**Hand-over after the visit: driverless forklift for long stock**

The customer runs materials handling under contract in other firms' tube and bar stores. It keeps its own fitters, and moves its trucks from site to site by crane and trailer. It wants a driverless mast forklift that can travel in any direction, with an attachment for long round stock that comes off the forks. Twelve a year.

**Load**
- 500 kg of round stock, 3.2 to 4.5 m long and 100 to 300 mm across.
- It is collected from stands 0.4 m high and set on rack arms, with its underside at up to 2.8 m and its centre at least 0.45 m beyond the truck's front.
- Forks must be ISO 2328 class 2A, which the customer already stocks.

**Site**
- The stock travels lengthways down narrow aisles. With the load in its travelling position, the truck may take no more than 2.0 m across the aisle. The chassis may be 2.2 m along it.
- Doors on the route are 3.7 m high. The crane rail over the racks leaves 5.1 m.
- Dry indoor concrete, on which one wheel's place may lie 5 mm out of plane with the other three.
- Empty mass up to 2.3 t.

**Duty**
- 0.8 m/s along the aisle with the load.
- Four hours' running on a charge, from 48 V.
- Stops within 10 mm at the rack.
- People walk in the aisles, so ISO 3691-4 applies in every direction of travel.
- One fitter with a hoist must be able to change the battery.

**Our side**
We are a plate and welding shop with some machining. Our largest mill takes a workpiece of 1.8 x 1.0 m, and nobody here will make patterns or press tools for twelve trucks.

**Design reasoning**

The awkward demand is the aisle. The stock is up to 4.5 m long and travels lengthways, yet it has to be set down sideways, 0.45 m beyond the truck. I call the aisle's direction x, and y runs from the truck's front to its rear.

**Where the load rides**

A fixed mast would hold the load out in front all the time. At the brief's limits, 0.45 m plus half a 300 mm tube leaves 1.4 m of the 2.0 m for wheels, mast, battery and cabinet. It could be balanced, but the load would travel outside the wheels. I choose a reach mast between two pods. It slides 800 mm, from a load centre 227 mm behind the pod fronts to 573 mm ahead of them. Battery and cabinet sit at the rear.

Reached out, 500 kg pulls 4.9 kN x 0.66 m = 3.2 kN m about the front wheels. The empty truck's rear wheels hold against that with an estimated 7.8 kN x 1.42 m = 11 kN m, so it stands at rest. Braking toward the front with the load up tips it the same way; that sum is still to be done, and a tilt test must confirm it.

**Wheels for any direction**

Four steered drive wheels would need eight motors and four slewing bearings, and they must turn before each change of direction. Four Mecanum wheels need four motors. Their axles lie along y, so along the aisle they simply roll. At 50 rpm a 380 mm wheel gives 1.0 m/s.

Accelerating 2,500 kg at 0.8 m/s2, with 3% rolling resistance assumed, takes (2,000 + 740) N / 4 x 0.19 m = 130 N m a wheel. A 1 kW servo with 3.2 N m and a 60:1 planetary reducer gives 190 N m before losses. I rate the drive at 120 N m continuous, with peaks of 250 for starting. The motor brakes hold 2.5 x 60 = 150 N m a wheel, or 1.3 m/s2.

Mecanum drive fails if a wheel lifts, so each wheel hangs on a sprung arm. The pivot is 180 mm inboard of the axle and a polyurethane spring 135 mm outboard, a lever of 1.75. Springs of 240 N/mm in front and 480 at the rear give 735 and 1,470 N/mm at the wheels. A 5 mm twist then shifts 1.2 kN per wheel, and the lightest wheel carries about 2.8 kN. The front springs are the soft ones because the empty truck, with its mast drawn in, stands mostly on its rear wheels.

The arm is sized by twist. The wheel's middle stands 142.5 mm from the plate, so an estimated 9.5 kN makes 1.35 kN m. The rollers' side push, 250 N m / 0.19 m = 1.3 kN at the floor, adds 0.25. In 25 mm S355 that is about 93 MPa of shear beside the pivot; 15 mm plate would see 240 MPa and yield.

**A chassis the mill can take**

A one-piece U would be 1.9 m wide, too big for the 1.0 m table. I make two pods of 1.6 x 0.5 m and a 1.0 m long bridge of 180 x 300 x 10 box, each welded and then milled. Eight M16 screws and two dowels a side join them, and shims set the gauge between the rails.

Each pod is built on a 20 mm laser-cut S355 wall. Flat bars welded to it carry rails and rack, with 3 mm of stock to mill away the weld's bow. Cast pods would need patterns, so the frames are laser-cut plate and sawn bar, tube and channel. Turning is kept for round pieces such as axles, housings, hubs, pins and sheaves.

**Reach**

The mast base runs on four size 35 rails with eight blocks. The payload alone puts 4.9 x 1,103 / 295 = 18 kN on the four front blocks. With mast and carriage I estimate 29 kN, or 7 kN a block against a rating of 49.5.

A 400 W servo and a 100:1 worm gearbox turn a cross shaft with a 25-tooth pinion at each end, so both sides advance together. Moving 1,300 kg takes well under the rated 2 kN. That is 63 N m at the shaft, and the gearbox is good for 125. Full reach takes about 8 s.

**Lift**

With a 300 mm tube at 2.8 m, the fork tops stand at 3.43 m and the carriage ends 515 mm higher. A single-stage mast would be over 3.9 m tall, and the doors are 3.7 m. Two stages it is: the rams raise the inner mast, and two leaf chains raise the carriage twice as far.

One central ram would block the middle of the mast, which the camera looks through, so two slim ones of 40 mm bore stand behind the uprights. They carry twice the carriage and load plus the inner mast: (2 x 735 + 145) x 9.81 / 2,513 mm2 = 6.3 MPa. The overload limit is 8.5 and the relief valve opens at 9. At relief each 35 mm rod carries 11.3 kN; over the 2,268 mm from the highest tie that holds its barrel, it would buckle at about 30 kN.

Payload, forks and beam bend the mast by about 5.2 kN m. In two channels of 87 x 40 x 12 that is 70 MPa. The power pack rides on the base, so only cables cross the reach. They lie side by side in an energy chain.

**Holding round stock**

The attachment is a 3,320 mm beam that hangs under the forks by two pockets. Its V-shaped prongs reach out to 1,455 mm each side. A 300 mm tube touches 155 mm down faces about 215 mm long. Slings shackled to eyes along the beam draw the stock up into the prongs. Half the load at the outermost eye gives 2.45 kN x 1.37 m / 101,500 mm3 = 33 MPa in the welded I section. Two clamp screws and four heel bolts hold the beam on, so it comes off with spanners.

**Assembly and service**

Pods come first, complete with rails and electrics. Bridge and mast base go onto the near pod, and the far pod closes the U. Then follow pinions, wheel modules, mast, battery, portal frame and cabinet, cables, skins, forks and beam.

Pinions and cross shaft come out through a 72 mm hole in the pod wall with a side skin off. The battery slides 120 mm to the rear on runners, until its lugs are clear of the cabinet. For the crane there are M16 eyes in front and M24 threads at the rear. The front eyes take 1.5 t each, against a whole truck of about 2.0 t. The rear eyes, the welds of their blocks and the slings' way past mast and portal must be settled before the first lift onto a trailer.

**Check against the brief**

- *500 kg:* met by calculation, as the rams raise it at 7.2 MPa, under the limit of 8.5; an overload lift must prove it, and the balance when braking toward the front is still to be worked out.
- *Stock size:* met with the prongs, whose V takes rounds of up to about 400 mm; still to be shown for the arms that replace them.
- *Stands and racks:* height and reach met. The underside of a 300 mm tube reaches 3.23 m, with its centre 0.55 m beyond the front, and that of a 100 mm tube comes down to 0.06 m, below the stands' 0.4. Handling without people is missed: the slings are shackled on at the stand and off at the rack by hand. The prongs' tips also hang about 40 mm below a 100 mm tube, so stands and rack arms must keep clear of them. Undoing a shackle at 2.8 m also means climbing beside the tube, so arms that carry the stock from below, and keep it from rolling or sliding off, must replace prongs and slings; their strength, the truck's balance and the gaps they need in stands and racks have to be worked out.
- *Class 2A forks:* met; the carriage measures 407 mm over its bars and the forks drop 76 mm, the standard's sizes for 2A.
- *Across the aisle:* met, 1.77 m of 2.0, and at most 1.87 m with the nose scanners. *Chassis along it:* met, 1.99 m of 2.2.
- *Doors:* met, 3.30 m of 3.7 at the highest full-speed travelling position. *Crane rail:* met, 4.60 m of 5.1.
- *Floor 5 mm out of plane:* met; the rear arms reach their stops at about 7 mm with the load out.
- *Mass:* about 2.0 t estimated; to be weighed.
- *0.8 m/s along the aisle:* met, 1.0 m/s with the mast drawn in and low.
- *Four hours:* to be tested. The 48 V, 200 Ah battery allows 2.4 kW on average.
- *10 mm at the rack:* to be tested, and my main doubt. Compared with the empty truck drawn in, the load reached out sinks the front 7.8 mm and lifts the rear 2.2 mm, a lean of 0.4 degrees. That is 21 mm at a height of 3 m, before the mast bends. The camera has to correct it, and how it measures the tube's place against the rack arm must be worked out before the test.
- *ISO 3691-4 in every direction:* missed toward the open front. Safety scanners and edges guard flanks and rear, but the pod noses carry neither. A wedge of floor up to 470 mm wide and about 1 m long before each is seen by no safety-rated device. The truck may drive that way only at 0.3 m/s, in marked places kept free of people. Each nose must get a safety scanner like the flanks'; it may stand out by 0.10 m at most, to keep the load's centre 0.45 m beyond the front, and how its field copes with the lowered beam has to be worked out. Along the aisle a 4.5 m load stands out 1.26 m past the edge on each flank, so only the scanners protect people from its ends; their fields are to be tested.
- *Battery change with a hoist:* met. The hoist lifts the battery over 15 mm stops, and the fitter draws it out from under the cabinet before it goes up.

One more trade-off: the slings go slack whenever a tube is set down, and a link could then slip off an open hook. The beam therefore has closed eyes, 20 mm wide and 30 high, and every sling end a 1 t screw-pin shackle, whose 11 mm pin and 17 mm jaw suit the eye's 12 mm plate. It stays on when the sling is slack, but takes longer to undo than a hook.

**Blind noses and hand-hung tubes**

The model that follows still has bare pod noses, and a beam with eyes for slings; slings and shackles themselves aren't drawn. Nose scanners and carrying arms hold up the truck's release.

design.py (build123d, millimetres) builds the pieces and their assembly, and ends with product, the parts list, where each made piece names the folder of its shop programs. Its other words: bodies: what moves as one, the first standing still; joins: how the copies of a body hold; joints: a tree, each at 0 in the pose drawn; stops: copies that meet at the end of a range; loops: pins that close a linkage; couples: gears, screws, belts and cables; rolls: how it runs on the floor; springs: their two ends; cables: drawn only; order: each copy with the way it comes from, and how far; show: about six seconds of the product at work; along: threaded on before the wire is fixed; yearly: how many are made in a year; spec: the ratings, loads, sizes and flows of such a product; drives: what moves each axis; tools: tool points with their payload. Part 1 of 5:

FILE: design.py
"""Omnidirectional mast forklift AGV: two pods on Mecanum wheels, a reach mast of two stages, forks and a long-load beam."""
import math
from contextlib import contextmanager

from build123d import *


# x runs along the beam toward the near pod, y from the open front to the cabinet, z up.
X, Y, Z = Vector(1, 0, 0), Vector(0, 1, 0), Vector(0, 0, 1)
LOW = (Align.CENTER, Align.CENTER, Align.MIN)
CLEAR = {3: 3.4, 4: 4.5, 5: 5.5, 6: 6.6, 8: 9, 10: 11, 12: 13.5, 16: 17.5, 24: 26}  # clearance holes by thread
PITCH = {3: 0.5, 4: 0.7, 5: 0.8, 6: 1, 8: 1.25, 10: 1.5, 12: 1.75, 16: 2, 24: 3}

# ---- Pods
POD_L, SKIN_X, SKIN_T, SKIRT_Z = 1600, 948, 3, 72
DECK_Z, DECK_T, DECK_X, CORNER_R = 468, 8, 485, 20
UNDER_DECK = DECK_Z - DECK_T
FRAME_X = SKIN_X - SKIN_T
WALL_X, WALL_T, WALL_Z = 500, 20, 45
WALL_SCREWS = [(335 + k * 205, 130) for k in range(6)]  # they plug the holes by which the pod is held for milling
POST_X, POST_W, POST_D, POST_WALL, POST_Y, POST_TOP = 510, 60, 110, 4, -5, 451
WALL_Y = POST_Y + POST_D
POST_SENSOR, POST_SCREW_Z, POST_OUTLET_Z = (10, 140), (235, 432), 395
BULKHEAD_T, BULKHEAD_Z, WINDOW_R = 15, 75, 98
BULKHEAD_Y = (179.5, 310.5)
BAY_Y = BULKHEAD_Y[1] + BULKHEAD_T / 2
CABLE_WAY_AT, CABLE_WAY = (-100, 205), (190, 70)
ANGLE_H, ANGLE_W, ANGLE_T, ANGLE_Y = 100, 50, 6, 25
FLOOR_T = 4
ROW_Y = [BULKHEAD_Y[1] + k * (POD_L - 2 * BULKHEAD_Y[1]) / 4 for k in range(5)]
ROW_Z, BUMPER_Z = (156, 380), 105
ARCH_SCREW_Z = (235, 324)
TOP_SCREWS = [(170, 411), (170, 436)]
GUARD_SIDE_SCREWS = [(38, 412), (82, 412)]
GUARD_TOP_SCREWS = [(610, 80), (665, 55), (780, 55)]
GUARD_X, GUARD_ARCH_R, GUARD_LIP, SEAM = 590, 152, 100, 1.5
CLINCH_HOLE = 8.7  # for the M6 nuts in the guards' lips
ARCH, ARCH_R = [(160, SKIRT_Z), (160, 325), (100, 400), (100, UNDER_DECK)], 150  # seam between wheel guard and side skin
LID_X, LID_W, LID_L, LID_LAP, LID_Y = 770, 276, 471, 18, (562.5, 1037.5)
LID_SCREWS = [(a * (LID_W / 2 - 9), b * (LID_L / 2 - 30)) for a in (-1, 1) for b in (-1, 1)]
LID_PULL_Y, SIDE_PULL = -70, (278, 270)
PULL_L, PULL_W, PULL_POCKET, PULL_PITCH = 88, 46, (62, 34), 76
EYE_AT, EYE_BOSS_D, EYE_BOSS_H = (680, 148), 40, 25  # the front lifting points
LIFTING_BLOCK = (50, 50, 36)  # the rear ones take M24 eyes, and are plugged in service
LIFTING_AT = (780, POD_L - BULKHEAD_Y[0] + (BULKHEAD_T + LIFTING_BLOCK[1]) / 2)
SCANNER_AT, SCANNER_PITCH = (798, 148), 64
FLOOR_SCANNER_W, FLOOR_SCANNER_H, FLOOR_SCANNER_PITCH = 80, 40, 96  # each scans a plane 58 from its seat
FLANK_SCANNER_AT, SCANNER_SPACER = (830, 800), 30  # hangs through the near pod's floor, and scans 55 above the ground
BAY_SCANNER_Y, BAY_LEAD_Z = 995, 150  # stands under the mast, and scans 178 above the ground
CORNER_SCANNER_AT = (-955, 1675)  # stands at the rear bumper's far end, and scans 145 above the ground
BUMPER_W, BUMPER_H, BUMPER_WALL, BUMPER_OVER = 20, 35, 2.5, 15
EDGE_SCREW_Y, RIVET_NUT_HOLE, RIVET_NUT_HEAD = (60, 430, 1170, 1540), 7, 0.6
PANEL_AT, PANEL_SIZE, BUTTON_PITCH = (510, 269), (178, 127), 38
DISPLAY_AT, DISPLAY_SIZE = (785, 255), (200, 120)
TRANSCEIVER_AT, TRANSCEIVER_SIZE = (1030, 266), (76, 68)
SOUND_HOLES = [(1035 + k * 82, 338) for k in (-1, 0, 1)]
CONDUIT_AT = {1: [(695, 1380), (705, 1478)], -1: [(595, 1030)]}  # where the conduits enter each deck
CONDUIT_D, CONDUIT_THREAD, CONDUIT_SEAT, CONDUIT_R = 34, 32, 8, 70
EDGE_LEAD_AT, SCANNER_LEAD, CABLE_HOLE = (740, 980), 100, 14

# ---- Wheel modules: u runs outward from the axle, v up, w along the axle toward the middle of the pod
WHEEL_X, WHEEL_Y, WHEEL_R = 750, 90, 190
ROLLERS, ROLLER_CIRCLE, ROLLER_ARC, ROLLER_PIN = 12, 162, 16, 16
WHEEL_DISC_W, WHEEL_WEB = (55, 63), (-20, -5)
CAP_D, CAP_W, CAP_CIRCLE, CAP_PLUG = 300, -94, 86, (-134, 0)  # the plug's tip runs inside the guard's arch, also at full bump
HUB_CIRCLE, HUB_FLANGE_D, HUB_D, HUB_W, HUB_BORE, HUB_KEYWAY, SHOULDER_BREAK = 65, 156, 80, (-60, 10), 45, 3.8, 0.3
AXLE_STEPS = [(HUB_BORE, -58, 10), (50, 10, 63.75), (60, 63.75, 138.25), (50, 138.25, 163), (35, 163, 225)]  # diameter, from, to
BEARING_GRIP, SHEAVE_GRIP = 0.04, 0.02  # interference of the rings that turn against their load: taper cones, ball bearings
AXLE_FITS = (-0.03, BEARING_GRIP, 0, BEARING_GRIP, -0.03)
AXLE_KEYS = [(14, 9, 56, -24, HUB_BORE, 5.5), (10, 8, 50, 195, 35, 5)]  # DIN 6885: width, height, length, place, shaft, depth in the shaft
BEARING_D, BEARING_T = 90, 21.75  # 30210
CUP_W = (AXLE_STEPS[2][1] - BEARING_T, AXLE_STEPS[2][2] + BEARING_T)
HOUSING_D, HOUSING_W, HOUSING_FLANGE_D, HOUSING_CIRCLE, REDUCER_SPIGOT = 120, (30, 175), 170, 72.5, 80
COVER_D, COVER_W, COVER_CIRCLE, SEAL_D, SEAL_W, SHIM_T = 118, 18, 52.5, 72, 24, 1
END_WASHER, END_HOLE = (60, 8), 38
ARM_T, ARM_W, ARM_R, ARM_NOSE = 25, 142.5, 92, (170, -50, 10)
PIVOT_U, PIVOT_D, BOSS_D, BUSH_D = -180, 25, 50, 28
SWING = (-1.2, 3.5)  # droop and bump; the arm rides between its stops with every load and reach
BULKHEAD_W = [y - WHEEL_Y for y in BULKHEAD_Y]
BOSS_W = (BULKHEAD_W[0] + BULKHEAD_T / 2 + 2, BULKHEAD_W[1] - BULKHEAD_T / 2 - 2)
PIN_SCREW, PIN_PLAY = 21, 1
PIN_W, PIN_L = BULKHEAD_W[0] - BULKHEAD_T / 2, BULKHEAD_W[1] - BULKHEAD_W[0] + BULKHEAD_T
SPRING_U, SPRING_D, SPRING_L, SEAT_D, SEAT_T, SPIGOT = 135, 63, 93, 70, 10, (16.5, 15)  # the spring's length under the empty truck; at full droop it is just snug
SPRING_V = ARM_NOSE[2] + SEAT_T
SPRING_PLATE = (80, BULKHEAD_W[1] - BULKHEAD_W[0] - BULKHEAD_T, 20)
PIN_D, STOP_V, STOP_SLOT, STOP_GROOVE = PIVOT_D - 0.04, -20, 30, (9, 1)
STOP_TRAVEL = [round((SPRING_U - PIVOT_U) * math.tan(math.radians(angle)), 1) for angle in SWING]
REDUCER_L, WHEEL_RATIO = 150, 60
WHEEL_MOTOR = dict(side=80, length=175, spigot=70, circle=45, screw=6, shaft=19, reach=35)  # 80 flange
REACH_MOTOR = dict(side=60, length=165, spigot=50, circle=35, screw=5, shaft=14, reach=30)  # 60 flange

# ---- Reach
RAIL_Z, RAIL_Y, RAIL_L, RAIL_PITCH = (222, 422), 110, 1280, 80  # size 35 profile rail
PAD_BAR_T, MILL_STOCK, PAD_SHOULDER = 15, 3, 5  # rails and racks lie on flat bars, which are milled once the pod is welded: the bar, the stock for its bow, the shoulder
RAIL_PAD, RACK_PAD = (50, 1240, 14), (25, 1180, 8)  # width, length, width of the shoulder
RAIL_X = WALL_X - PAD_BAR_T + MILL_STOCK + PAD_SHOULDER  # the seat of rails and rack
RAIL_W, RAIL_H, BLOCK_W, BLOCK_H, BLOCK_PITCH = 34, 29, 70, 55, 50
RAIL_HOLES = [RAIL_Y + RAIL_PITCH / 2 + k * RAIL_PITCH for k in range(RAIL_L // RAIL_PITCH)]
BLOCK_Y = (1005, 1300)
BLOCK_SEAT, SEAT_END, SEAT_PLAY, SEAT_R = 3, 68, 2, 11  # milled seats: depth, end from the block's middle, room beside it, corner
REACH_RANGE = (-770, 30)
MODULE, PINION_TEETH, RACK_TEETH, RACK_SIDE = 2.5, 25, 150, 25
PINION_R, RACK_PITCH = MODULE * PINION_TEETH / 2, math.pi * MODULE
SHAFT_Y, SHAFT_Z, SHAFT_D, SHAFT_FIT, SHAFT_END = 1160, 279, 25, -0.02, RAIL_X - 3
ACCESS_D, ACCESS_COVER, ACCESS_PITCH = 72, (110, 84), 92  # with the mast drawn in, pinions and cross shaft pass through a hole in each pod's wall
ACCESS_SCREWS = [(SHAFT_Y + a * ACCESS_PITCH / 2, SHAFT_Z) for a in (-1, 1)]
RACK_Y = SHAFT_Y - 55 * RACK_PITCH
RACK_BACK = SHAFT_Z + PINION_R - MODULE + RACK_SIDE
RACK_HOLES, RACK_SCREW_INSET = [150 * (k - 3.5) for k in range(8)], 9
RACK_SCREW_Z = RACK_BACK - RACK_SCREW_INSET
PINION_W, PINION_HUB = 22, (45, 23)
PINION_GUARD_W, PINION_GUARD_H, PINION_GUARD_Z, RACK_GAP = 86, 73, SHAFT_Z + 40, 3
GEARBOX_X, GEARBOX_W, WORM_OFFSET, GEARBOX_TOP, REACH_RATIO = -300, 104, 63, 95, 100
GEARBOX_SCREWS = [(a * 34, b * 34) for a in (-1, 1) for b in (-1, 1)]
PINION_KEY_X, WORM_KEY_X, WORM_KEY_L = SHAFT_END - 24, GEARBOX_X + 20, 100
SHAFT_KEYWAYS = [(-PINION_KEY_X, 32), (WORM_KEY_X + WORM_KEY_L / 2, 2 * WORM_KEY_L), (PINION_KEY_X, 32)]  # DIN 6885, 8 x 7: place, length
KEY_SCREW_X = WORM_KEY_X + WORM_KEY_L / 2 + 3.5
UNIT_PITCH, UNIT_COLLAR = 70, 31.5  # UCF205
BASE_X = RAIL_X - BLOCK_H + BLOCK_SEAT
BASE_T, BASE_Y, BASE_Z, BASE_TOP = 20, (950, 1365), 100, 465
BASE_IN = BASE_X - BASE_T
TOWER_Z, TOWER_IN, TOWER_END, TOWER_WAIST = 685, 363, 1260, 1060
TOWER_BOLTS = [(405, 1010), (405, 1070), (405, 1140)]
REAR_T, SHELF_Z, SHELF_T, SHELF_X, SHELF_Y = 12, 385, 10, -220, (1180, 1353)
REAR_Y, REAR_WINDOW = BLOCK_Y[1], (90, 400, 140, 215)  # the cross wall stands between the rear blocks' screws
TORQUE_X, TORQUE_Z, TORQUE_BUSH = GEARBOX_X + (GEARBOX_W + REAR_T) / 2, SHAFT_Z - 128, (10, 25, 24)  # the gearbox rides on the shaft, and a rubber bush takes its torque
PACK_AT, PACK_FEET, TANK_D, TANK_L = (60, 1266), [(x, b * 74) for x in (-110, 25) for b in (-1, 1)], 180, 300
PACK_AXIS, PACK_COILS, PACK_PORTS, PACK_SENSOR, PACK_TERMINAL = 100, [(-22, 22), (22, 22)], [(-30, -30), (30, -30)], (0, -12), -247
BUFFER_H, BUFFER_STUD, STOP_Z, STOP_X = 30, 28, 282, 474
STOP_BLOCK_Y = BASE_Y[0] + REACH_RANGE[0] - BUFFER_H - 20
SWITCH_Z, SWITCH_Y, SWITCH_L, SWITCH_GAP = 360, (1110, 1200), 70, 2.5
FLAG_Y = (SWITCH_Y[0] + REACH_RANGE[0], SWITCH_Y[1] + REACH_RANGE[1])
CHAIN_X, CHAIN_W, CHAIN_H, CHAIN_R, CHAIN_BEND_Y = 562, 70, 42, 65, 1222
LINK_TURN, LOWER_LINKS, BEND_LINKS, UPPER_LINKS, RESTING_LINKS = 45, 13, 4, 4, 4
LINK_L = 2 * CHAIN_R * math.sin(math.radians(LINK_TURN / 2))
CHAIN_Y = CHAIN_BEND_Y - LOWER_LINKS * LINK_L  # the first link's pin
CHAIN_FOOT_SCREWS = [(a * 15, 25 - 2 * LINK_L) for a in (-1, 1)]
TOW_PIN, TOW_SLEEVE = (CHAIN_X + 19, CHAIN_BEND_Y - (UPPER_LINKS - 0.5) * LINK_L), 6
CHAIN_CORES = [(d, 9 * (k - 2.5)) for k, d in enumerate((8.5, 8.5, 8.5, 6, 8.5, 8.5))]  # single cables side by side: diameter, place
CHAIN_TOP = DECK_Z + 2 * CHAIN_R + CHAIN_H + 0.3
CHAIN_BRACKET_Y, CHAIN_BRACKET_SCREWS = (985, 1220), [(1010, 670), (1085, 670)]

# ---- Bridge and battery
BRIDGE_Y, BRIDGE_Z, BRIDGE_D, BRIDGE_H, BRIDGE_WALL = 1500, 220, 180, 300, 10
FLANGE_SIZE, FLANGE_T, FLANGE_LAND = (200, 330), 24, (36, 1)  # faced after welding for a shim on each side of the dowels' land
SHIM_W = FLANGE_SIZE[0] / 2 - FLANGE_LAND[0] / 2 - 2
FLANGE_SEAT = (BRIDGE_Y - FLANGE_SIZE[0] / 2 - 4, BRIDGE_Z + FLANGE_SIZE[1] / 2 + 4)  # the corner of its milled seat on the pod
SETTING_SHIM = 2  # chosen at assembly, from 1.5 to 3, to suit the measured gap
BRIDGE_END = WALL_X + MILL_STOCK - SETTING_SHIM - FLANGE_T
BRIDGE_BOLTS = [(a * 45, b) for a in (-1, 1) for b in (-110, -40, 40, 110)]
BRIDGE_DOWELS, DOWEL_GRIP = [(0, -75), (0, 75)], 0.03
BRIDGE_TOP, BRIDGE_REAR = BRIDGE_Z + BRIDGE_H / 2, BRIDGE_Y + BRIDGE_D / 2
RUNNER_X, BATTERY_FOOT, BATTERY_SLIDE = 450, 130, 120  # the battery slides out on two runners, until its lugs are clear of the cabinet for a hoist
BATTERY_SIZE, BATTERY_SCREWS = (860, 176, 270), [(a * RUNNER_X, b * 45) for a in (-1, 1) for b in (-1, 1)]
REAR_BUMPER_X, REAR_BUMPER_Y, REAR_BUMPER_W, REAR_BUMPER_WALL = (-905, POD_L / 2 + BUMPER_OVER), 1683, 40, 3
BUMPER_BOTTOM = BUMPER_Z - BUMPER_H / 2
REAR_BUMPER_Z, REAR_EDGE_Y = BUMPER_BOTTOM + REAR_BUMPER_W / 2, REAR_BUMPER_Y + 8
REAR_COVER_Z, REAR_COVER_X = (315, 745), 436
REAR_COVER_SCREWS = [(x, 335) for x in (-420, -140, 140, 420)]
READER_X, BATTERY_PLUGS = 300, (-400, 0)
BRIDGE_DEVICES = {"Charging contact block": (0, 200), "QR floor reader": (READER_X, 200)}

# ---- Mast. Rolled mast channel with one wall for web and flanges
MAST_Y, CHANNEL_D, CHANNEL_W, CHANNEL_T = 960, 87, 40, 12
MAST_MID, MAST_BACK = MAST_Y + CHANNEL_D / 2, MAST_Y + CHANNEL_D
OUTER_X, OUTER_Z, INNER_X, INNER_Z = 359, (140, 2595), 316, (1380, 3900)  # the outer uprights end clear of the head bar when the rams are closed
RAM_RANGE = (-1200, 700)
ROLLER_D, ROLLER_STUB, ROLLER_H = 62.5, 30, 31  # combined roller 4.454
MAST_ROLLER_Z, CARRIAGE_ROLLER_Z = (1430, 1850), (2625, 2975)
RUNG_Z, RUNG_L, RUNG_H, RUNG_T = (1470, 1935, 3200), 600, 100, 12
HEAD_Z, HEAD_H, HEAD_D = 3800, 40, 85
TIE_Z, TIE_T, TIE_BAR_Y, TIE_EAR_Y, RAM_SHELF_Z = (950, 1610, 2232), 25, (1098, 1146), 1165, 380
YOKE_Z, YOKE_X, YOKE_Y = 2572, 326, (1152, 1200)  # ties the outer uprights' tops, where the inner mast bears at full lift
RAM_X, RAM_Y, BARREL_D, ROD_D, RAM_BORE = 298, 1100, 52, 35, 40
TIE_MOUTH = 2 * (OUTER_X - CHANNEL_W - RAM_X)  # the rams' holes open to the front, flush with the ties' ears and narrower than the barrels
RAM_Z = RAM_SHELF_Z + TIE_T / 2
RAM_AREA = 2 * math.pi * RAM_BORE ** 2 / 4  # of both rams
SLACK_MPA, OVERLOAD_MPA, RELIEF_MPA = 1.1, 8.5, 9  # the rated load stands at 6.3 and rises at 7.2; the empty beam hangs at 2.4
BARREL_L, RAM_FOOT, RAM_GLAND, PISTON_L = 2140, 50, 130, 60
FOOT_Y, FOOT_BOLTS = (955, 1085), [(a * 140, y) for a in (-1, 1) for y in (980, 1030)]
BRACKET_T, BRACKET_Z, BRACKET_TOP, BRACKET_END, RIB_Y = 15, TOWER_Z + BASE_T + SETTING_SHIM, 1020, 1180, (980, 1105)
PLUG_WELD_AT, PLUG_WELD_D = (1000, 990), 25
LIFT_CHAIN_X, LIFT_CHAIN_Y, LIFT_CHAIN_D, SHEAVE_Z = 225, (1025, 1121), 16, 3725
SHEAVE_Y, SHEAVE_R = sum(LIFT_CHAIN_Y) / 2, (LIFT_CHAIN_Y[1] - LIFT_CHAIN_Y[0]) / 2
SHEAVE_D, SHEAVE_ENDS, SHEAVE_GROOVE, SHEAVE_BEARING = 100, (-17, 22), 25, (25, 52, 15)  # 6205
SHEAVE_CLIP = (55, 2.15)  # groove to DIN 472
HANGER_X, HANGER_T, STUB_D = 247, 20, 35
KEEPER_R, KEEPER_W, KEEPER_SCREWS = SHEAVE_R + LIFT_CHAIN_D / 2 + 3, 148, (1100, 1122)  # 3 over the chain
KEEPER_PLATE = (160, 275, 1062, 1132)
ANCHOR_L, ANCHOR_RISE, NUT_H = 130, 40, 14.8
HEAD_GUARD_X, HEAD_GUARD_Z, HEAD_GUARD_SCREWS, HEAD_GUARD_HOLE = (-130, 180), 3680, (-90, 140), (90, 3740)
SENSOR_RAIL_Y, SENSOR_RAIL_Z, SENSOR_RAIL_T = (1030, 1095), (1025, 1600), 6
ENCODER_AT, WIRE_AT, WIRE_LUG_Z = (1062, 1545), (372, 1037), HEAD_Z + 5
SPEED_SWITCH_AT, END_SWITCH_AT = (200, 1010), (165, 2330)  # x and z; they stand on the ties and look forward at their cams, with no other steel within 20 of their faces
CAM_T, CAM_Y, HOLDER_W, HOLDER_Y = 20, MAST_BACK + RUNG_T, 28, 1104  # the speed cam lies on the back of the middle rung, and the end cam on its flank
LIFT_SWITCH_Y = CAM_Y + CAM_T + SWITCH_GAP
SPEED_CAM_Z = (SPEED_SWITCH_AT[1] - RAM_RANGE[0] - 600, SPEED_SWITCH_AT[1] - RAM_RANGE[0] + 10)  # allows full speed over the rams' first 600
END_CAM_W, END_CAM_Z = 40, (END_SWITCH_AT[1] - RAM_RANGE[1] - 20, END_SWITCH_AT[1] - RAM_RANGE[1] + 20)  # ends the stroke 20 early
CARRIAGE_STOP_Z = CARRIAGE_ROLLER_Z[1] + RAM_RANGE[1] + 55
CAMERA_AT = (80, 1122)
BONDING_AT = (340, 1120)  # a bolt in the top tie, where the screens of the mast's cables are bonded to the frame

# ---- Carriage and forks: ISO 2328 class 2A
FORK_X, FORK_W, FORK_T, FORK_L, FORK_Y, FORK_Z = 185, 100, 35, 900, 830, 2497
FORK_DROP, BAR_SPAN, LIP_W, LIP_ANGLE = 76, 407, 16, 20  # class 2A: from the lower bar to the blade's underside, over both bars, and their lips
BAR_Y, BAR_T, BAR_H, BAR_TOP = FORK_Y + FORK_T, 25, 100, FORK_Z - FORK_T + FORK_DROP + BAR_SPAN
HEEL_R = (20, 45)  # inside and outside
LIP_H = (BAR_T - LIP_W) / math.tan(math.radians(LIP_ANGLE))
CARRIAGE_X, CARRIAGE_T = INNER_X - CHANNEL_T - ROLLER_H, 20
NOTCH = (18, 13)
LUG_Z = 2640

# ---- Beam. Its I section is welded from three flats
BEAM_Y, BEAM_L, BEAM_W, BEAM_H, FLANGE_THICK, WEB_T = 197, 3320, 110, 120, 8, 6
POCKET_W, POCKET_H, POCKET_WALL, POCKET_L, PAD_T = 160, 80, 6, 460, 12
POCKET_Z = FORK_Z + POCKET_WALL - POCKET_H
BEAM_TOP = POCKET_Z - PAD_T
BEAM_BOTTOM = BEAM_TOP - BEAM_H
KEEL, KEEL_WALL = 50, 3
PRONG_X, SHORT_PRONG_X, PRONG_T, PRONG_TIP = (872, 1455), 300, 12, (161, -206)
SLING_PITCH, SLING_EYE_R, SLING_EYE_DROP, SLING_EYE_T = 660, (10, 25), 10, 12  # for 1 t shackles, with a pin of 11 and a jaw of 17
LUG_PITCH, CLAMP_Y, CLAMP_L = 476, 183, 80  # the clamp screws, tightened to 30 N m
SLING_X = [(k - 2.5) * SLING_PITCH for k in range(6)]
LUG_X = [k * LUG_PITCH for k in range(-3, 4)]
STRAP_T, STRAP_H, STRAP_LAP, STRAP_PLAY = 6, 30, 60, 1  # a strap on each side of each fork runs back to its heel
HEEL_SLEEVE_D, HEEL_SLEEVE_L = 18, FORK_W + 2 * STRAP_PLAY  # between the straps, on each bolt
HEEL_GAP, LOCK_ANGLE = HEEL_SLEEVE_D / 2 + 0.5, math.radians(14)  # the lock lies on the heel's round, so far under its middle as to clear the lower hook
HEEL_BOLTS = [(FORK_Y - HEEL_GAP, FORK_Z + HEEL_R[0]),  # the depth stop before the shank, and the lock behind it
              (round(BAR_Y - HEEL_R[1] + (HEEL_R[1] + HEEL_GAP) * math.cos(LOCK_ANGLE)), round(FORK_Z - FORK_T + HEEL_R[1] - (HEEL_R[1] + HEEL_GAP) * math.sin(LOCK_ANGLE)))]

# ---- Portal frame and cabinet
PORTAL_X, PORTAL_Y, PORTAL_TOP, TUBE_W, TUBE_D, TUBE_WALL = 595, 1330, 1590, 60, 120, 4
PORTAL_IN, PORTAL_MID, PORTAL_BACK = PORTAL_X - TUBE_W, PORTAL_Y + TUBE_D / 2, PORTAL_Y + TUBE_D
PORTAL_FOOT_T, PORTAL_SCREWS = 10, [(625, 1342), (625, 1400), (625, 1480), (552, 1480)]
PORTAL_Z, LOWER_BAR_Z = DECK_Z + PORTAL_FOOT_T, 705
GUSSET, GUSSET_NOSE, POST_VENT_Z, BUFFER_X, BUFFER_PAD = (230, 210), 25, 1495, 405, (150, 44, 10)
STATION_Z, STATION_SIZE, STATION_PITCH = 1440, (160, 68, 26), 44
RADIO_X, LIDAR_PITCH = -240, 96
CABINET_X, CABINET_Z, CABINET_D, CABINET_T, CABINET_SIDE_T, CABINET_LIP = 590, (760, 1520), 135, 2, 3, 22
CABINET_MID, CABINET_H = sum(CABINET_Z) / 2, CABINET_Z[1] - CABINET_Z[0]
DOOR_Y = PORTAL_BACK + CABINET_D
CABINET_SCREWS = [(a * (PORTAL_IN - WALL_X + STOP_X), CABINET_MID + b * 260) for a in (-1, 1) for b in (-1, 1)]
OUTLET_AT = {1: [(1476, 785), (1525, 785)], -1: [(1485, 800)]}  # where the conduits leave each side
SPARE_OUTLET, BLANK_LAP = (1460, 1505, 818, 863), 6  # a blanked window over the near ones
GLAND_Y, ISOLATOR_AT, BEACON_AT = 1520, (1520, 900), (1545, 1280)
ROOF_GLANDS, STATION_LEAD_Z = [(-20, 1545), (20, 1545)], STATION_Z - 70
BACKPLATE_X, BACKPLATE_SIZE, BACKPLATE_T, BACKPLATE_BAR = 285, (490, 680), 5, (30, 10)
BACKPLATE_Y = PORTAL_BACK + CABINET_T + BACKPLATE_BAR[1] + BACKPLATE_T
BACKPLATE_SCREWS = [(a * 220, b * 320) for a in (-1, 1) for b in (-1, 1)]
MULLION, LOCK_X, HINGE_D, HINGE_H, HINGE_SPAN = (30, 14), 42, 12, 30, 540
HINGE_Z = [CABINET_MID - HINGE_H / 2 + a * HINGE_SPAN / 2 for a in (-1, 1)]
HINGE_SCREWS = [(18, HINGE_H / 2 + a * 8) for a in (-1, 1)]  # in each leaf: from the pin, and along it
HINGE_X, HINGE_RISE, HINGE_LEAF, DOOR_SWING = 562, 8.5, 26, 120
HINGE_POST_X = CABINET_X - CABINET_SIDE_T - MULLION[0] / 2
BOARD_AT, BOARD_SIZE, BOARD_T, STANDOFF_H = (462, 1380), (120, 80), 1.6, 10
BOARD_PLUGS = (36, 0, -45, -32.5)  # supply and bus, field wiring, beacon, and the valves' supply through the safety controller
BOARD_HOLES = [(a * (BOARD_SIZE[0] / 2 - 5), b * (BOARD_SIZE[1] / 2 - 5)) for a in (-1, 1) for b in (-1, 1)] + [(0, -9)]

# Bought boxes with two screw ears and a row of keyed sockets: length, width, height, screw, sockets
DEVICES = {
    "Wheel servo drive": (150, 95, 35, 4, 4), "Reach servo drive": (120, 80, 32, 4, 3), "Pump controller": (130, 90, 45, 5, 3),
    "Pod terminal box": (312, 70, 50, 5, 13), "Mast terminal box": (390, 60, 45, 5, 17),
    "Navigation computer": (150, 130, 55, 4, 6), "Motion controller": (130, 110, 40, 4, 4), "Safety controller": (200, 100, 70, 4, 8),
    "Terminal strip": (200, 60, 45, 4, 8), "DC converter": (190, 100, 45, 4, 3), "Distribution block": (210, 60, 50, 5, 8),
    "Main fuse holder": (90, 45, 40, 5, 2), "Control fuse holder": (50, 30, 30, 4, 2), "Main contactor": (80, 66, 72, 5, 3), "Precharge resistor": (70, 30, 20, 4, 2),
    "Charging contact block": (160, 90, 30, 6, 1), "QR floor reader": (70, 70, 45, 4, 1), "Radio": (230, 70, 16, 4, 1),
}
UPPER_ROW, MIDDLE_ROW, LOWER_ROW = 1380, 1230, 1010
CABINET_DEVICES = [("Main fuse holder", -468, LOWER_ROW), ("Main contactor", -350, LOWER_ROW), ("Main contactor", -225, LOWER_ROW),
                   ("Precharge resistor", -255, MIDDLE_ROW), ("Control fuse holder", -410, MIDDLE_ROW),
                   ("Distribution block", -165, UPPER_ROW), ("DC converter", -410, UPPER_ROW), ("Navigation computer", 135, UPPER_ROW), ("Motion controller", 310, UPPER_ROW),
                   ("Safety controller", 160, LOWER_ROW), ("Terminal strip", 410, LOWER_ROW)]
POD_DRIVE_AT, POD_BOX_AT = [(600, 700), (600, 900)], (860, 380)
BASE_DEVICES = [("Reach servo drive", -335, 320), ("Pump controller", -165, 320), ("Mast terminal box", 180, 320)]  # on the back of the cross wall, open to the rear and above with the mast reached out

PAYLOAD = 500


# ---------------------------------------------------------------- Features that many pieces share
def holes(points, d):
    with Locations(*points):
        Circle(d / 2, mode=Mode.SUBTRACT)


def rectangle(x0, x1, y0, y1, r=0, mode=Mode.ADD):
    with Locations(((x0 + x1) / 2, (y0 + y1) / 2)):
        if r:
            RectangleRounded(abs(x1 - x0), abs(y1 - y0), r, mode=mode)
        else:
            Rectangle(abs(x1 - x0), abs(y1 - y0), mode=mode)


def outline(*points, mode=Mode.ADD):
    Polygon(*points, align=None, mode=mode)


def round_corners(sketch, points, r):
    fillet([v for v in sketch.vertices() if any(math.dist((v.X, v.Y), p) < 0.01 for p in points)], r)


def block(x0, x1, y0, y1, z0, z1, mode=Mode.ADD):
    with Locations(((x0 + x1) / 2, (y0 + y1) / 2, (z0 + z1) / 2)):
        Box(abs(x1 - x0), abs(y1 - y0), abs(z1 - z0), mode=mode)


def rod(d, z0, z1, at=((0, 0),), mode=Mode.ADD):
    with Locations(*[(x, y, (z0 + z1) / 2) for x, y in at]):
        Cylinder(d / 2, abs(z1 - z0), mode=mode)


def bore(d, z0, z1, at=((0, 0),)):
    rod(d, z0, z1, at, Mode.SUBTRACT)


def frame(origin, z=Z, x=None):
    return Location(Plane(origin, x_dir=x, z_dir=z))


def drill(points, way, d, depth):
    """Holes that start at the points and run the given way."""
    with Locations(*[frame(p, way) for p in points]):
        Cylinder(d / 2, depth, align=LOW, mode=Mode.SUBTRACT)


def circle_of(r, count, start=0):
    return [(r * math.cos(a), r * math.sin(a)) for a in (math.radians(start + 360 * k / count) for k in range(count))]


def both_ends(points):
    """Points on a pod's side, and their twins at its other end."""
    return [*points, *[(POD_L - y, z) for y, z in points]]


def ears(length, screw):
    return [(a * (length / 2 + 1.5 * screw + 1), 0) for a in (-1, 1)]


def device_screws(name, at=(0, 0)):
    length, _, _, screw, _ = DEVICES[name]
    return [(at[0] + x, at[1] + y) for x, y in ears(length, screw)]


def corner_screws(size, at=(0, 0), inset=9):
    return [(at[0] + a * (size[0] / 2 - inset), at[1] + b * (size[1] / 2 - inset)) for a in (-1, 1) for b in (-1, 1)]


def floor_scanner_screws(at=(0, 0)):
    return [(at[0], at[1] + a * FLOOR_SCANNER_PITCH / 2) for a in (-1, 1)]


def box_section(w, h, wall):
    with BuildSketch() as section:
        RectangleRounded(w, h, 2 * wall)
        RectangleRounded(w - 2 * wall, h - 2 * wall, wall, mode=Mode.SUBTRACT)
    return section.sketch


def bent_section(points, t, r):
    """A strip of thickness t on the left of a square-cornered line; its bends have the inner radius r."""
    ways = [(Vector(b) - Vector(a)).normalized() for a, b in zip(points, points[1:])]
    lefts = [Z.cross(w) * t for w in ways]
    shifts = [lefts[0], *[a + b for a, b in zip(lefts, lefts[1:])], lefts[-1]]
    other = [(p[0] + s.X, p[1] + s.Y) for p, s in zip(points, shifts)]
    with BuildSketch() as section:
        outline(*points, *other[::-1])
        for k in range(1, len(points) - 1):
            turns_left = ways[k - 1].cross(ways[k]).Z > 0
            round_corners(section, [points[k]], r + t * turns_left)
            round_corners(section, [other[k]], r + t * (not turns_left))
    return section.sketch


def half_section(points):
    """A turned piece's section, as (radius, z)."""
    with BuildSketch(Plane.XZ) as section:
        outline(*points)
    return section.sketch


def keyway(width, length, depth, at, shaft_d):
    with BuildSketch(Plane.YZ.offset(shaft_d / 2 - depth)) as slot:
        with Locations((0, at)):
            SlotOverall(length, width, rotation=90)
    extrude(slot.sketch, amount=2 * depth, dir=X, mode=Mode.SUBTRACT)


# ---------------------------------------------------------------- Pod frame. Plates lie about their middle plane
def pod_wall(side):
    """Sketched as y and z; the bridge's seat lies on the face toward the mast."""
    with BuildPart() as wall:
        with BuildSketch():
            rectangle(WALL_Y, POD_L, WALL_Z, UNDER_DECK)
            holes([(y, z) for y in RAIL_HOLES for z in RAIL_Z], 8)
            holes([(RACK_Y + y, RACK_SCREW_Z) for y in RACK_HOLES], 6)
            holes([(BRIDGE_Y + y, BRIDGE_Z + z) for y, z in BRIDGE_BOLTS], CLEAR[16])
            holes([(BRIDGE_Y + y, BRIDGE_Z + z) for y, z in BRIDGE_DOWELS], 16)
            holes(device_screws("Pod terminal box", POD_BOX_AT) + ACCESS_SCREWS, 5)
            holes([(SHAFT_Y, SHAFT_Z)], ACCESS_D)
            holes(WALL_SCREWS, 6)
        extrude(amount=WALL_T / 2, both=True)
        with BuildSketch(Plane.XY.offset(-side * WALL_T / 2)):
            rectangle(FLANGE_SEAT[0], POD_L + 20, WALL_Z - 20, FLANGE_SEAT[1], SEAT_R)
        extrude(amount=MILL_STOCK, both=True, mode=Mode.SUBTRACT)
    return wall.part


def make_near_pod_wall():
    return pod_wall(1)


def make_far_pod_wall():
    return pod_wall(-1)


def milled_pad(size, screws, d):
    """Along z, about the middle of its flat bar, with the wall at -y and the shoulder at -x. The screws are (distance from the shoulder, z)."""
    width, length, land = size
    back, top, shoulder = -PAD_BAR_T / 2, PAD_BAR_T / 2 - MILL_STOCK, land - width / 2
    seat = top - PAD_SHOULDER
    with BuildPart() as pad:
        with BuildSketch():
            outline((-width / 2, back), (width / 2, back), (width / 2, seat), (shoulder, seat), (shoulder, top), (-width / 2, top))
        extrude(amount=length / 2, both=True)
        drill([(shoulder + x, seat, z) for x, z in screws], -Y, CLEAR[d], seat - back)
    return pad.part


def make_rail_pad():
    return milled_pad(RAIL_PAD, [(RAIL_W / 2, y - RAIL_Y - RAIL_L / 2) for y in RAIL_HOLES], 8)


def make_rack_pad():
    return milled_pad(RACK_PAD, [(RACK_SCREW_INSET, y) for y in RACK_HOLES], 6)


def make_access_cover():
    with BuildPart() as cover:
        with BuildSketch():
            RectangleRounded(*ACCESS_COVER, 10)
            holes([(a * ACCESS_PITCH / 2, 0) for a in (-1, 1)], CLEAR[5])
        extrude(amount=SKIN_T / 2, both=True)
    return cover.part


def make_bulkhead():
    inner, outer, low, top = WALL_X + WALL_T - WHEEL_X, FRAME_X - WHEEL_X, BULKHEAD_Z - WHEEL_R, UNDER_DECK - WHEEL_R
    with BuildPart() as plate:
        with BuildSketch():
            outline((inner, low), (outer, low), (outer, top - ANGLE_H), (outer - ANGLE_T - 5, top - ANGLE_H), (outer - ANGLE_T - 5, top - ANGLE_T),
                    (outer - ANGLE_W, top - ANGLE_T), (outer - ANGLE_W, top), (inner, top))
            holes([(0, 0)], 2 * WINDOW_R)
            holes([(PIVOT_U, 0)], PIVOT_D)
            holes([(PIVOT_U, PIN_SCREW)], 6)
            with Locations(CABLE_WAY_AT):
                SlotOverall(*CABLE_WAY, mode=Mode.SUBTRACT)
            rectangle(SPRING_U - STOP_SLOT / 2, SPRING_U + STOP_SLOT / 2, STOP_V - PIVOT_D / 2 + STOP_TRAVEL[0], STOP_V + PIVOT_D / 2 + STOP_TRAVEL[1], 8, Mode.SUBTRACT)
        extrude(amount=BULKHEAD_T / 2, both=True)
        drill([(outer, z - WHEEL_R, 0) for z in (BUMPER_Z, ROW_Z[0], *ARCH_SCREW_Z)], -X, 6, 18)
    return plate.part


def make_spring_plate():
    with BuildPart() as plate:
        with BuildSketch():
            Rectangle(*SPRING_PLATE[:2])
        extrude(amount=SPRING_PLATE[2] / 2, both=True)
    return plate.part


def spring_seat_section():
    r, h = SPIGOT[0] / 2, SEAT_T + SPIGOT[1]
    return [(0, 0), (SEAT_D / 2, 0), (SEAT_D / 2, SEAT_T), (r, SEAT_T), (r, h - 2), (r - 2, h), (0, h)]


def make_spring_seat():
    with BuildPart() as seat:
        revolve(half_section(spring_seat_section()), Axis.Z)
    return seat.part


def frame_angle(length, screws):
    """Along z; the long leg runs along y, and the screws are (z, distance from the corner)."""
    with BuildPart() as angle:
        with BuildSketch():
            outline((0, 0), (ANGLE_W, 0), (ANGLE_W, ANGLE_T), (ANGLE_T, ANGLE_T), (ANGLE_T, ANGLE_H), (0, ANGLE_H))
        extrude(amount=length / 2, both=True)
        drill([(0, h, z) for z, h in screws], X, 6, ANGLE_T)
    return angle.part


def make_top_angle():
    screws = both_ends(TOP_SCREWS + GUARD_SIDE_SCREWS) + [(y, ROW_Z[1]) for y in ROW_Y]
    return frame_angle(POD_L - 2 * ANGLE_Y, [(y - POD_L / 2, UNDER_DECK - z) for y, z in screws])


def make_bottom_angle():
    return frame_angle(POD_L - 2 * BAY_Y, [(y - POD_L / 2, z - BULKHEAD_Z) for y in ROW_Y[1:-1] for z in (BUMPER_Z, ROW_Z[0])])


def pod_floor(side):
    with BuildPart() as plate:
        with BuildSketch():
            rectangle(WALL_X + WALL_T, FRAME_X - ANGLE_W, BAY_Y, POD_L - BAY_Y)
            holes([(x, y + along) for x, y in POD_DRIVE_AT for along, _ in device_screws("Wheel servo drive")], 4)
            holes([EDGE_LEAD_AT], CABLE_HOLE)
            if side > 0:
                with Locations(FLANK_SCANNER_AT):
                    RectangleRounded(FLOOR_SCANNER_W + 2, FLOOR_SCANNER_W + 2, 6, mode=Mode.SUBTRACT)
                holes(floor_scanner_screws(FLANK_SCANNER_AT), 5)
        extrude(amount=FLOOR_T / 2, both=True)
    return plate.part


def make_near_pod_floor():
    return pod_floor(1)


def make_far_pod_floor():
    return pod_floor(-1)


def make_pod_post():
    """Stands on z = 0; its holes run through front and back, so that it fits either pod."""
    with BuildPart() as post:
        extrude(box_section(POST_W, POST_D, POST_WALL), amount=POST_TOP - WALL_Z)
        x, z = POST_SENSOR[0], POST_SENSOR[1] - WALL_Z
        for s in (-1, 1):
            face = -s * POST_D / 2
            drill([(x, face, z + a * 16) for a in (-1, 1)], Y * s, 4, POST_WALL)
            drill([(x, face, z)], Y * s, 11, POST_WALL)
            drill([(x, face, h - WALL_Z) for h in POST_SCREW_Z], Y * s, 4, POST_WALL)
        drill([(POST_W / 2, 0, POST_OUTLET_Z - WALL_Z)], -X, CABLE_HOLE, POST_WALL)
    return post.part


def make_post_cap():
    with BuildPart() as cap:
        with BuildSketch():
            RectangleRounded(POST_W, POST_D, 2 * POST_WALL)
        extrude(amount=POST_WALL / 2, both=True)
    return cap.part


def make_post_strip():
    with BuildPart() as strip:
        with BuildSketch():
            rectangle(-11, 11, POST_SENSOR[1] + 35, POST_TOP - 4, 3)
            holes([(0, z) for z in POST_SCREW_Z], CLEAR[4])
        extrude(amount=SKIN_T / 2, both=True)
    return strip.part


def deck(side):
    """Sketched as the distance from the truck's middle, and y."""
    with BuildPart() as plate:
        with BuildSketch() as sketch:
            beside = POST_X + POST_W / 2 + 2
            outline((DECK_X, WALL_Y + 2), (beside, WALL_Y + 2), (beside, 60), (GUARD_X, 60), (GUARD_X, 0), (SKIN_X, 0), (SKIN_X, POD_L), (DECK_X, POD_L))
            round_corners(sketch, [(SKIN_X, 0), (SKIN_X, POD_L)], CORNER_R)
            for y in LID_Y:
                with Locations((LID_X, y)):
                    RectangleRounded(LID_W - 2 * LID_LAP, LID_L - 2 * LID_LAP, 15, mode=Mode.SUBTRACT)
                holes([(LID_X + a, y + b) for a, b in LID_SCREWS], 5)
            holes([(x, end) for x, y in GUARD_TOP_SCREWS for end in (y, POD_L - y)], CLEAR[6])
            holes([EYE_AT], CLEAR[16])
            holes([LIFTING_AT], CLEAR[24])
            holes(PORTAL_SCREWS, 8)
            holes(CONDUIT_AT[side], CONDUIT_THREAD + 0.5)
            if side > 0:
                x, y = SCANNER_AT
                holes([(x + a * SCANNER_PITCH / 2, y) for a in (-1, 1)], 5)
                holes([(x, y + SCANNER_LEAD)], CABLE_HOLE)
                holes([(CHAIN_X + x, CHAIN_Y + y) for x, y in CHAIN_FOOT_SCREWS], 6)
                rectangle(CHAIN_X - 30, CHAIN_X + 30, CHAIN_Y - 63, CHAIN_Y - 40, 5, Mode.SUBTRACT)
        extrude(amount=DECK_T / 2, both=True)
    return plate.part


def make_near_deck():
    return deck(1)


def make_far_deck():
    return deck(-1)


def make_threaded_boss():
    with BuildPart() as boss:
        rod(EYE_BOSS_D, 0, EYE_BOSS_H)
        bore(16, 0, EYE_BOSS_H)
    return boss.part


def make_lifting_block():
    with BuildPart() as lifting:
        Box(*LIFTING_BLOCK, align=LOW)
        bore(24, 0, LIFTING_BLOCK[2])
    return lifting.part


def make_tapped_block():
    with BuildPart() as stop:
        with BuildSketch():
            rectangle(-22, WALL_X - STOP_X, -20, 20)
            holes([(0, 0)], 8)
        extrude(amount=BASE_T / 2, both=True)
    return stop.part


def make_stop_lug():
    with BuildPart() as lug:
        with BuildSketch():
            rectangle(BASE_X - STOP_X, 20, -20, 20)
        extrude(amount=BASE_T / 2, both=True)
    return lug.part


def make_plain_block():
    with BuildPart() as plain:
        with BuildSketch():
            Rectangle(40, 24)
        extrude(amount=BASE_T / 2, both=True)
    return plain.part


# ---------------------------------------------------------------- Pod skins
def skin_screws():
    return both_ends(TOP_SCREWS + [(BULKHEAD_Y[0], z) for z in ARCH_SCREW_Z]) + [(y, z) for y in ROW_Y for z in ROW_Z]


def side_skin(with_panel):
    with BuildPart() as skin:
        with BuildSketch() as sketch:
            arch = [(y + SEAM, z) for y, z in ARCH]
            outline(*arch, *[(POD_L - y, z) for y, z in arch[::-1]])
            round_corners(sketch, both_ends(arch[1:2]), ARCH_R)
            holes(skin_screws() + [(y, BUMPER_Z) for y in ROW_Y], CLEAR[6])
            for y, z in both_ends([SIDE_PULL]):
                with Locations((y, z)):
                    RectangleRounded(PULL_POCKET[1] + 1, PULL_POCKET[0] + 1, 4, mode=Mode.SUBTRACT)
                holes([(y, z + a * PULL_PITCH / 2) for a in (-1, 1)], 3)
            if with_panel:
                for at, size in ((PANEL_AT, PANEL_SIZE), (DISPLAY_AT, DISPLAY_SIZE), (TRANSCEIVER_AT, TRANSCEIVER_SIZE)):
                    holes(corner_screws(size, at), 3)
                    with Locations(at):
                        RectangleRounded(size[0] - 36, size[1] - 36, 5, mode=Mode.SUBTRACT)
                holes(SOUND_HOLES, 9)
        extrude(amount=SKIN_T / 2, both=True)
    return skin.part


def make_near_side_skin():
    return side_skin(True)


def make_far_side_skin():
    return side_skin(False)


def make_left_wheel_guard():
    """The front lies on z = 0 about the axle; the side wraps round the pod's corner, and the lip lies under the deck."""
    inner, outer, low, top = GUARD_X - WHEEL_X, SKIN_X - WHEEL_X, SKIRT_Z - WHEEL_R, UNDER_DECK - WHEEL_R
    lip_end, bend = 130, 2 * SKIN_T
    with BuildPart() as guard:
        extrude(Plane.XZ.offset(-top) * bent_section([(inner, 0), (outer, 0), (outer, ARCH[0][0])], SKIN_T, CORNER_R - SKIN_T), amount=top - low, dir=-Y)
        with BuildSketch(Plane.ZY.offset(-outer)) as sketch:
            arch = [(y, z - WHEEL_R) for y, z in ARCH]
            outline(*arch, (ARCH[0][0] + 10, top), (ARCH[0][0] + 10, low))
            round_corners(sketch, arch[1:2], ARCH_R)
            with Locations(*[(y, z - WHEEL_R) for y, z in GUARD_SIDE_SCREWS]):
                Circle(CLEAR[6] / 2)
        extrude(amount=SKIN_T, both=True, mode=Mode.SUBTRACT)
        with BuildSketch():
            Circle(GUARD_ARCH_R)
            rectangle(inner, 0, low, 50)
            rectangle(inner, lip_end, top - bend, top)
            rectangle(lip_end, lip_end + SKIN_T + 1, top - bend - SKIN_T, top)
        extrude(amount=SKIN_T, mode=Mode.SUBTRACT)
        extrude(Plane.YZ.offset(inner) * bent_section([(top - 2 * bend, 0), (top, 0), (top, GUARD_LIP)], SKIN_T, SKIN_T), amount=lip_end - inner, dir=X)
        drill([(x - WHEEL_X, top, y) for x, y in GUARD_TOP_SCREWS], -Y, CLINCH_HOLE, SKIN_T)
    return guard.part


def make_right_wheel_guard():
    with BuildPart() as guard:
        add(mirror(make_left_wheel_guard(), Plane.YZ, mode=Mode.PRIVATE))
    return guard.part


def make_lid():
    with BuildPart() as lid:
        with BuildSketch():
            RectangleRounded(LID_W, LID_L, 8)
            holes(LID_SCREWS, CLEAR[5])
            with Locations((0, LID_PULL_Y)):
                RectangleRounded(PULL_POCKET[0] + 1, PULL_POCKET[1] + 1, 4, mode=Mode.SUBTRACT)
            holes([(a * PULL_PITCH / 2, LID_PULL_Y) for a in (-1, 1)], 3)
        extrude(amount=SKIN_T / 2, both=True)
    return lid.part


def make_button_plate():
    with BuildPart() as plate:
        with BuildSketch():
            RectangleRounded(*PANEL_SIZE, 4)
            holes(corner_screws(PANEL_SIZE), CLEAR[3])
            holes([(k * BUTTON_PITCH, 0) for k in (-1, 0, 1)], 16.2)
        extrude(amount=SKIN_T / 2, both=True)
    return plate.part

def make_bumper_tube():
    """Along z; +x is outward and -y is down."""
    with BuildPart() as tube:
        extrude(box_section(BUMPER_W, BUMPER_H, BUMPER_WALL), amount=POD_L / 2 + BUMPER_OVER, both=True)
        drill([(-BUMPER_W / 2, 0, y - POD_L / 2) for y in ROW_Y], X, CLEAR[6], BUMPER_WALL)
        drill([(BUMPER_W / 2, 0, y - POD_L / 2) for y in ROW_Y], -X, 13, BUMPER_WALL)
        drill([(0, -BUMPER_H / 2, y - POD_L / 2) for y in EDGE_SCREW_Y], Y, RIVET_NUT_HOLE, BUMPER_WALL)
    return tube.part


def make_hub_cap():
    with BuildPart() as cap:
        with BuildSketch():
            Circle(CAP_D / 2)
            holes(circle_of(CAP_CIRCLE, 4, 45), CLEAR[8])
            holes([CAP_PLUG], 5)
        extrude(amount=-SKIN_T)
    return cap.part


# ---------------------------------------------------------------- Wheel module. Turned pieces have the wheel's middle at z = 0
def make_swing_arm():
    nose, low, high = ARM_NOSE
    with BuildPart() as arm:
        with BuildSketch() as sketch:
            outline((PIVOT_U, 40), (PIVOT_U, -40), (-26, -88), (20, -89), (nose, low), (nose, high), (90, high), (-26, 88))
            Circle(ARM_R)
            with Locations((PIVOT_U, 0)):
                Circle(42)
            holes([(0, 0)], HOUSING_D)
            holes([(PIVOT_U, 0)], BOSS_D + 0.3)
            holes(circle_of(HOUSING_CIRCLE, 6, 30), 10)
            holes([(SPRING_U, STOP_V)], PIVOT_D)
        extrude(amount=ARM_T / 2, both=True)
        drill([(nose, STOP_V, 0)], -X, 8, nose - SPRING_U)
    return arm.part


def pivot_boss_section():
    r, outer, length = BUSH_D / 2, BOSS_D / 2, BOSS_W[1] - BOSS_W[0]
    return [(r + 1, 0), (outer, 0), (outer, length), (r + 1, length), (r, length - 1), (r, 1)]


def make_pivot_boss():
    with BuildPart() as boss:
        revolve(half_section(pivot_boss_section()), Axis.Z)
    return boss.part


def circlip_end(r, at):
    """The end of a 25 mm shaft with a DIN 471 groove that starts at the given z."""
    return [(r, at), (11.95, at), (11.95, at + 1.3), (r, at + 1.3), (r, at + 4), (r - 1, at + 5), (0, at + 5)]


def pivot_pin_section():
    r = PIN_D / 2
    return [(0, -5), (PIN_SCREW + 7, -5), (PIN_SCREW + 7, 0), (r, 0), *circlip_end(r, PIN_L + PIN_PLAY)]


def make_pivot_pin():
    with BuildPart() as pin:
        revolve(half_section(pivot_pin_section()), Axis.Z)
        bore(CLEAR[6], -5, 0, [(0, PIN_SCREW)])
    return pin.part


def stop_pin_section():
    """The arm's set screw stands in the groove."""
    r, (width, depth) = PIN_D / 2, STOP_GROOVE
    start = ARM_W - PIN_W - width / 2
    return [(0, 0), (r, 0), (r, start), (r - depth, start), (r - depth, start + width), (r, start + width), (r, PIN_L - 1), (r - 1, PIN_L), (0, PIN_L)]


def make_stop_pin():
    with BuildPart() as pin:
        revolve(half_section(stop_pin_section()), Axis.Z)
    return pin.part


def housing_section():
    (front, back), r, seat, spigot, shoulder = HOUSING_W, (HOUSING_D - 0.06) / 2, BEARING_D / 2, REDUCER_SPIGOT / 2, ARM_W + ARM_T / 2
    return [(seat + 1, front), (r - 1, front), (r, front + 1), (r, shoulder), (HOUSING_FLANGE_D / 2, shoulder), (HOUSING_FLANGE_D / 2, back), (spigot, back),
            (spigot, CUP_W[1]), (seat, CUP_W[1]), (seat, front + 1)]


def make_bearing_housing():
    with BuildPart() as housing:
        revolve(half_section(housing_section()), Axis.Z)
        bore(CLEAR[10], ARM_W + ARM_T / 2, HOUSING_W[1], circle_of(HOUSING_CIRCLE, 6, 30))
        bore(6, HOUSING_W[0], HOUSING_W[0] + 20, circle_of(COVER_CIRCLE, 4, 45))
    return housing.part


def cover_section():
    r, spigot, end = COVER_D / 2, (BEARING_D - 0.06) / 2, CUP_W[0] - SHIM_T
    return [(27, COVER_W), (r, COVER_W), (r, HOUSING_W[0]), (spigot, HOUSING_W[0]), (spigot, end - 1), (spigot - 1, end), (39, end), (39, end - 5), (SEAL_D / 2 + 1, end - 5),
            (SEAL_D / 2, end - 6), (SEAL_D / 2, SEAL_W), (27, SEAL_W)]


def make_bearing_cover():
    with BuildPart() as cover:
        revolve(half_section(cover_section()), Axis.Z)
        bore(CLEAR[6], COVER_W, HOUSING_W[0], circle_of(COVER_CIRCLE, 4, 45))
    return cover.part


def axle_section():
    points = []
    for k, (d, a, b) in enumerate(AXLE_STEPS):
        r, lead_in = (d + AXLE_FITS[k]) / 2, SHOULDER_BREAK if k == 1 else 1
        points += [(r - lead_in, a), (r, a + lead_in), (r, b)] if k < 2 else [(r, a), (r, b)] if k == 2 else [(r, a), (r, b - 1), (r - 1, b)]
    return [(0, AXLE_STEPS[0][1]), *points, (0, AXLE_STEPS[-1][2])]


def make_axle():
    with BuildPart() as axle:
        revolve(half_section(axle_section()), Axis.Z)
        for width, _, length, at, d, depth in AXLE_KEYS:
            keyway(width, length, depth, at, d)
        bore(16, AXLE_STEPS[0][1], AXLE_STEPS[0][1] + END_HOLE)
    return axle.part


def hub_section():
    (front, back), r, boss = HUB_W, HUB_BORE / 2, (HUB_D - 0.1) / 2
    return [(r + 1, front), (boss - 1, front), (boss, front + 1), (boss, WHEEL_WEB[1]), (HUB_FLANGE_D / 2, WHEEL_WEB[1]), (HUB_FLANGE_D / 2, back), (r + SHOULDER_BREAK, back), (r, back - SHOULDER_BREAK), (r, front + 1)]


def make_wheel_hub():
    with BuildPart() as hub:
        revolve(half_section(hub_section()), Axis.Z)
        block(0, HUB_BORE / 2 + HUB_KEYWAY, -AXLE_KEYS[0][0] / 2, AXLE_KEYS[0][0] / 2, *HUB_W, Mode.SUBTRACT)  # DIN 6885 keyway
        bore(12, WHEEL_WEB[1], HUB_W[1], circle_of(HUB_CIRCLE, 8, 22.5))
    return hub.part


def make_end_washer():
    with BuildPart() as washer:
        with BuildSketch():
            Circle(END_WASHER[0] / 2)
            holes([(0, 0)], CLEAR[16])
        extrude(amount=END_WASHER[1] / 2, both=True)
    return washer.part


# ---------------------------------------------------------------- Bridge
def make_bridge_tube():
    """Along z; +x points to the rear and +y up."""
    with BuildPart() as tube:
        extrude(box_section(BRIDGE_D, BRIDGE_H, BRIDGE_WALL), amount=BRIDGE_END, both=True)
        drill([(y, BRIDGE_H / 2, x) for x, y in BATTERY_SCREWS], -Y, 10, BRIDGE_WALL)
        drill([(BRIDGE_D / 2, z - BRIDGE_Z, x) for x, z in REAR_COVER_SCREWS], -X, 6, BRIDGE_WALL)
        for name, at in BRIDGE_DEVICES.items():
            drill([(BRIDGE_D / 2, z - BRIDGE_Z, x) for x, z in device_screws(name, at)], -X, DEVICES[name][3], BRIDGE_WALL)
    return tube.part


def make_bridge_flange():
    with BuildPart() as flange:
        with BuildSketch():
            RectangleRounded(*FLANGE_SIZE, 10)
        extrude(amount=FLANGE_T / 2, both=True)
        with BuildSketch(Plane.XY.offset(FLANGE_T / 2)):
            Rectangle(FLANGE_LAND[0], FLANGE_SIZE[1])
        extrude(amount=FLANGE_LAND[1])
        bore(16, -FLANGE_T, FLANGE_T, BRIDGE_BOLTS)
        bore(16 - DOWEL_GRIP, -FLANGE_T, FLANGE_T, BRIDGE_DOWELS)
    return flange.part


def make_bridge_shim():
    with BuildPart() as shim:
        with BuildSketch():
            with Locations((FLANGE_SIZE[0] / 2 - SHIM_W / 2, 0)):
                RectangleRounded(SHIM_W, FLANGE_SIZE[1], 10)
            holes([bolt for bolt in BRIDGE_BOLTS if bolt[0] > 0], CLEAR[16])
        extrude(amount=SETTING_SHIM / 2, both=True)
    return shim.part


def make_rear_cheek():
    """Its top is the battery's runner, with a nose to stop it, and its foot carries the bumper; the corner scanner looks through between them."""
    stop, web, bumper, low, high = BRIDGE_Y + BATTERY_FOOT / 2 + BATTERY_SLIDE, BRIDGE_REAR + 35, REAR_BUMPER_Y - REAR_BUMPER_W / 2, REAR_BUMPER_Z - 17, REAR_BUMPER_Z + 17
    with BuildPart() as cheek:
        with BuildSketch() as sketch:
            outline((BRIDGE_REAR, low), (bumper, low), (bumper, high), (web, high), (web, 290), (stop + 22, 340), (stop + 22, BRIDGE_TOP + 15), (stop, BRIDGE_TOP + 15),
                    (stop, BRIDGE_TOP), (BRIDGE_REAR + 10, BRIDGE_TOP), (BRIDGE_REAR, BRIDGE_TOP - 3))
            round_corners(sketch, [(web, high), (web, 290), (stop + 22, 340), (stop + 22, BRIDGE_TOP + 15)], 10)
        extrude(amount=BASE_T / 2, both=True)
        drill([(bumper, REAR_BUMPER_Z, 0)], -X, 8, 25)
    return cheek.part


def make_rear_bumper():
    """Along z; +x points to the rear and +y up."""
    half = REAR_BUMPER_W / 2
    with BuildPart() as tube:
        extrude(Plane.XY.offset(REAR_BUMPER_X[0]) * box_section(REAR_BUMPER_W, REAR_BUMPER_W, REAR_BUMPER_WALL), amount=REAR_BUMPER_X[1] - REAR_BUMPER_X[0], dir=Z)
        drill([(-half, 0, s * RUNNER_X) for s in (-1, 1)], X, CLEAR[8], REAR_BUMPER_WALL)
        drill([(half, 0, s * RUNNER_X) for s in (-1, 1)], -X, 15, REAR_BUMPER_WALL)
        drill([(REAR_EDGE_Y - REAR_BUMPER_Y, -half, y - POD_L / 2) for y in EDGE_SCREW_Y], Y, RIVET_NUT_HOLE, REAR_BUMPER_WALL)
    return tube.part
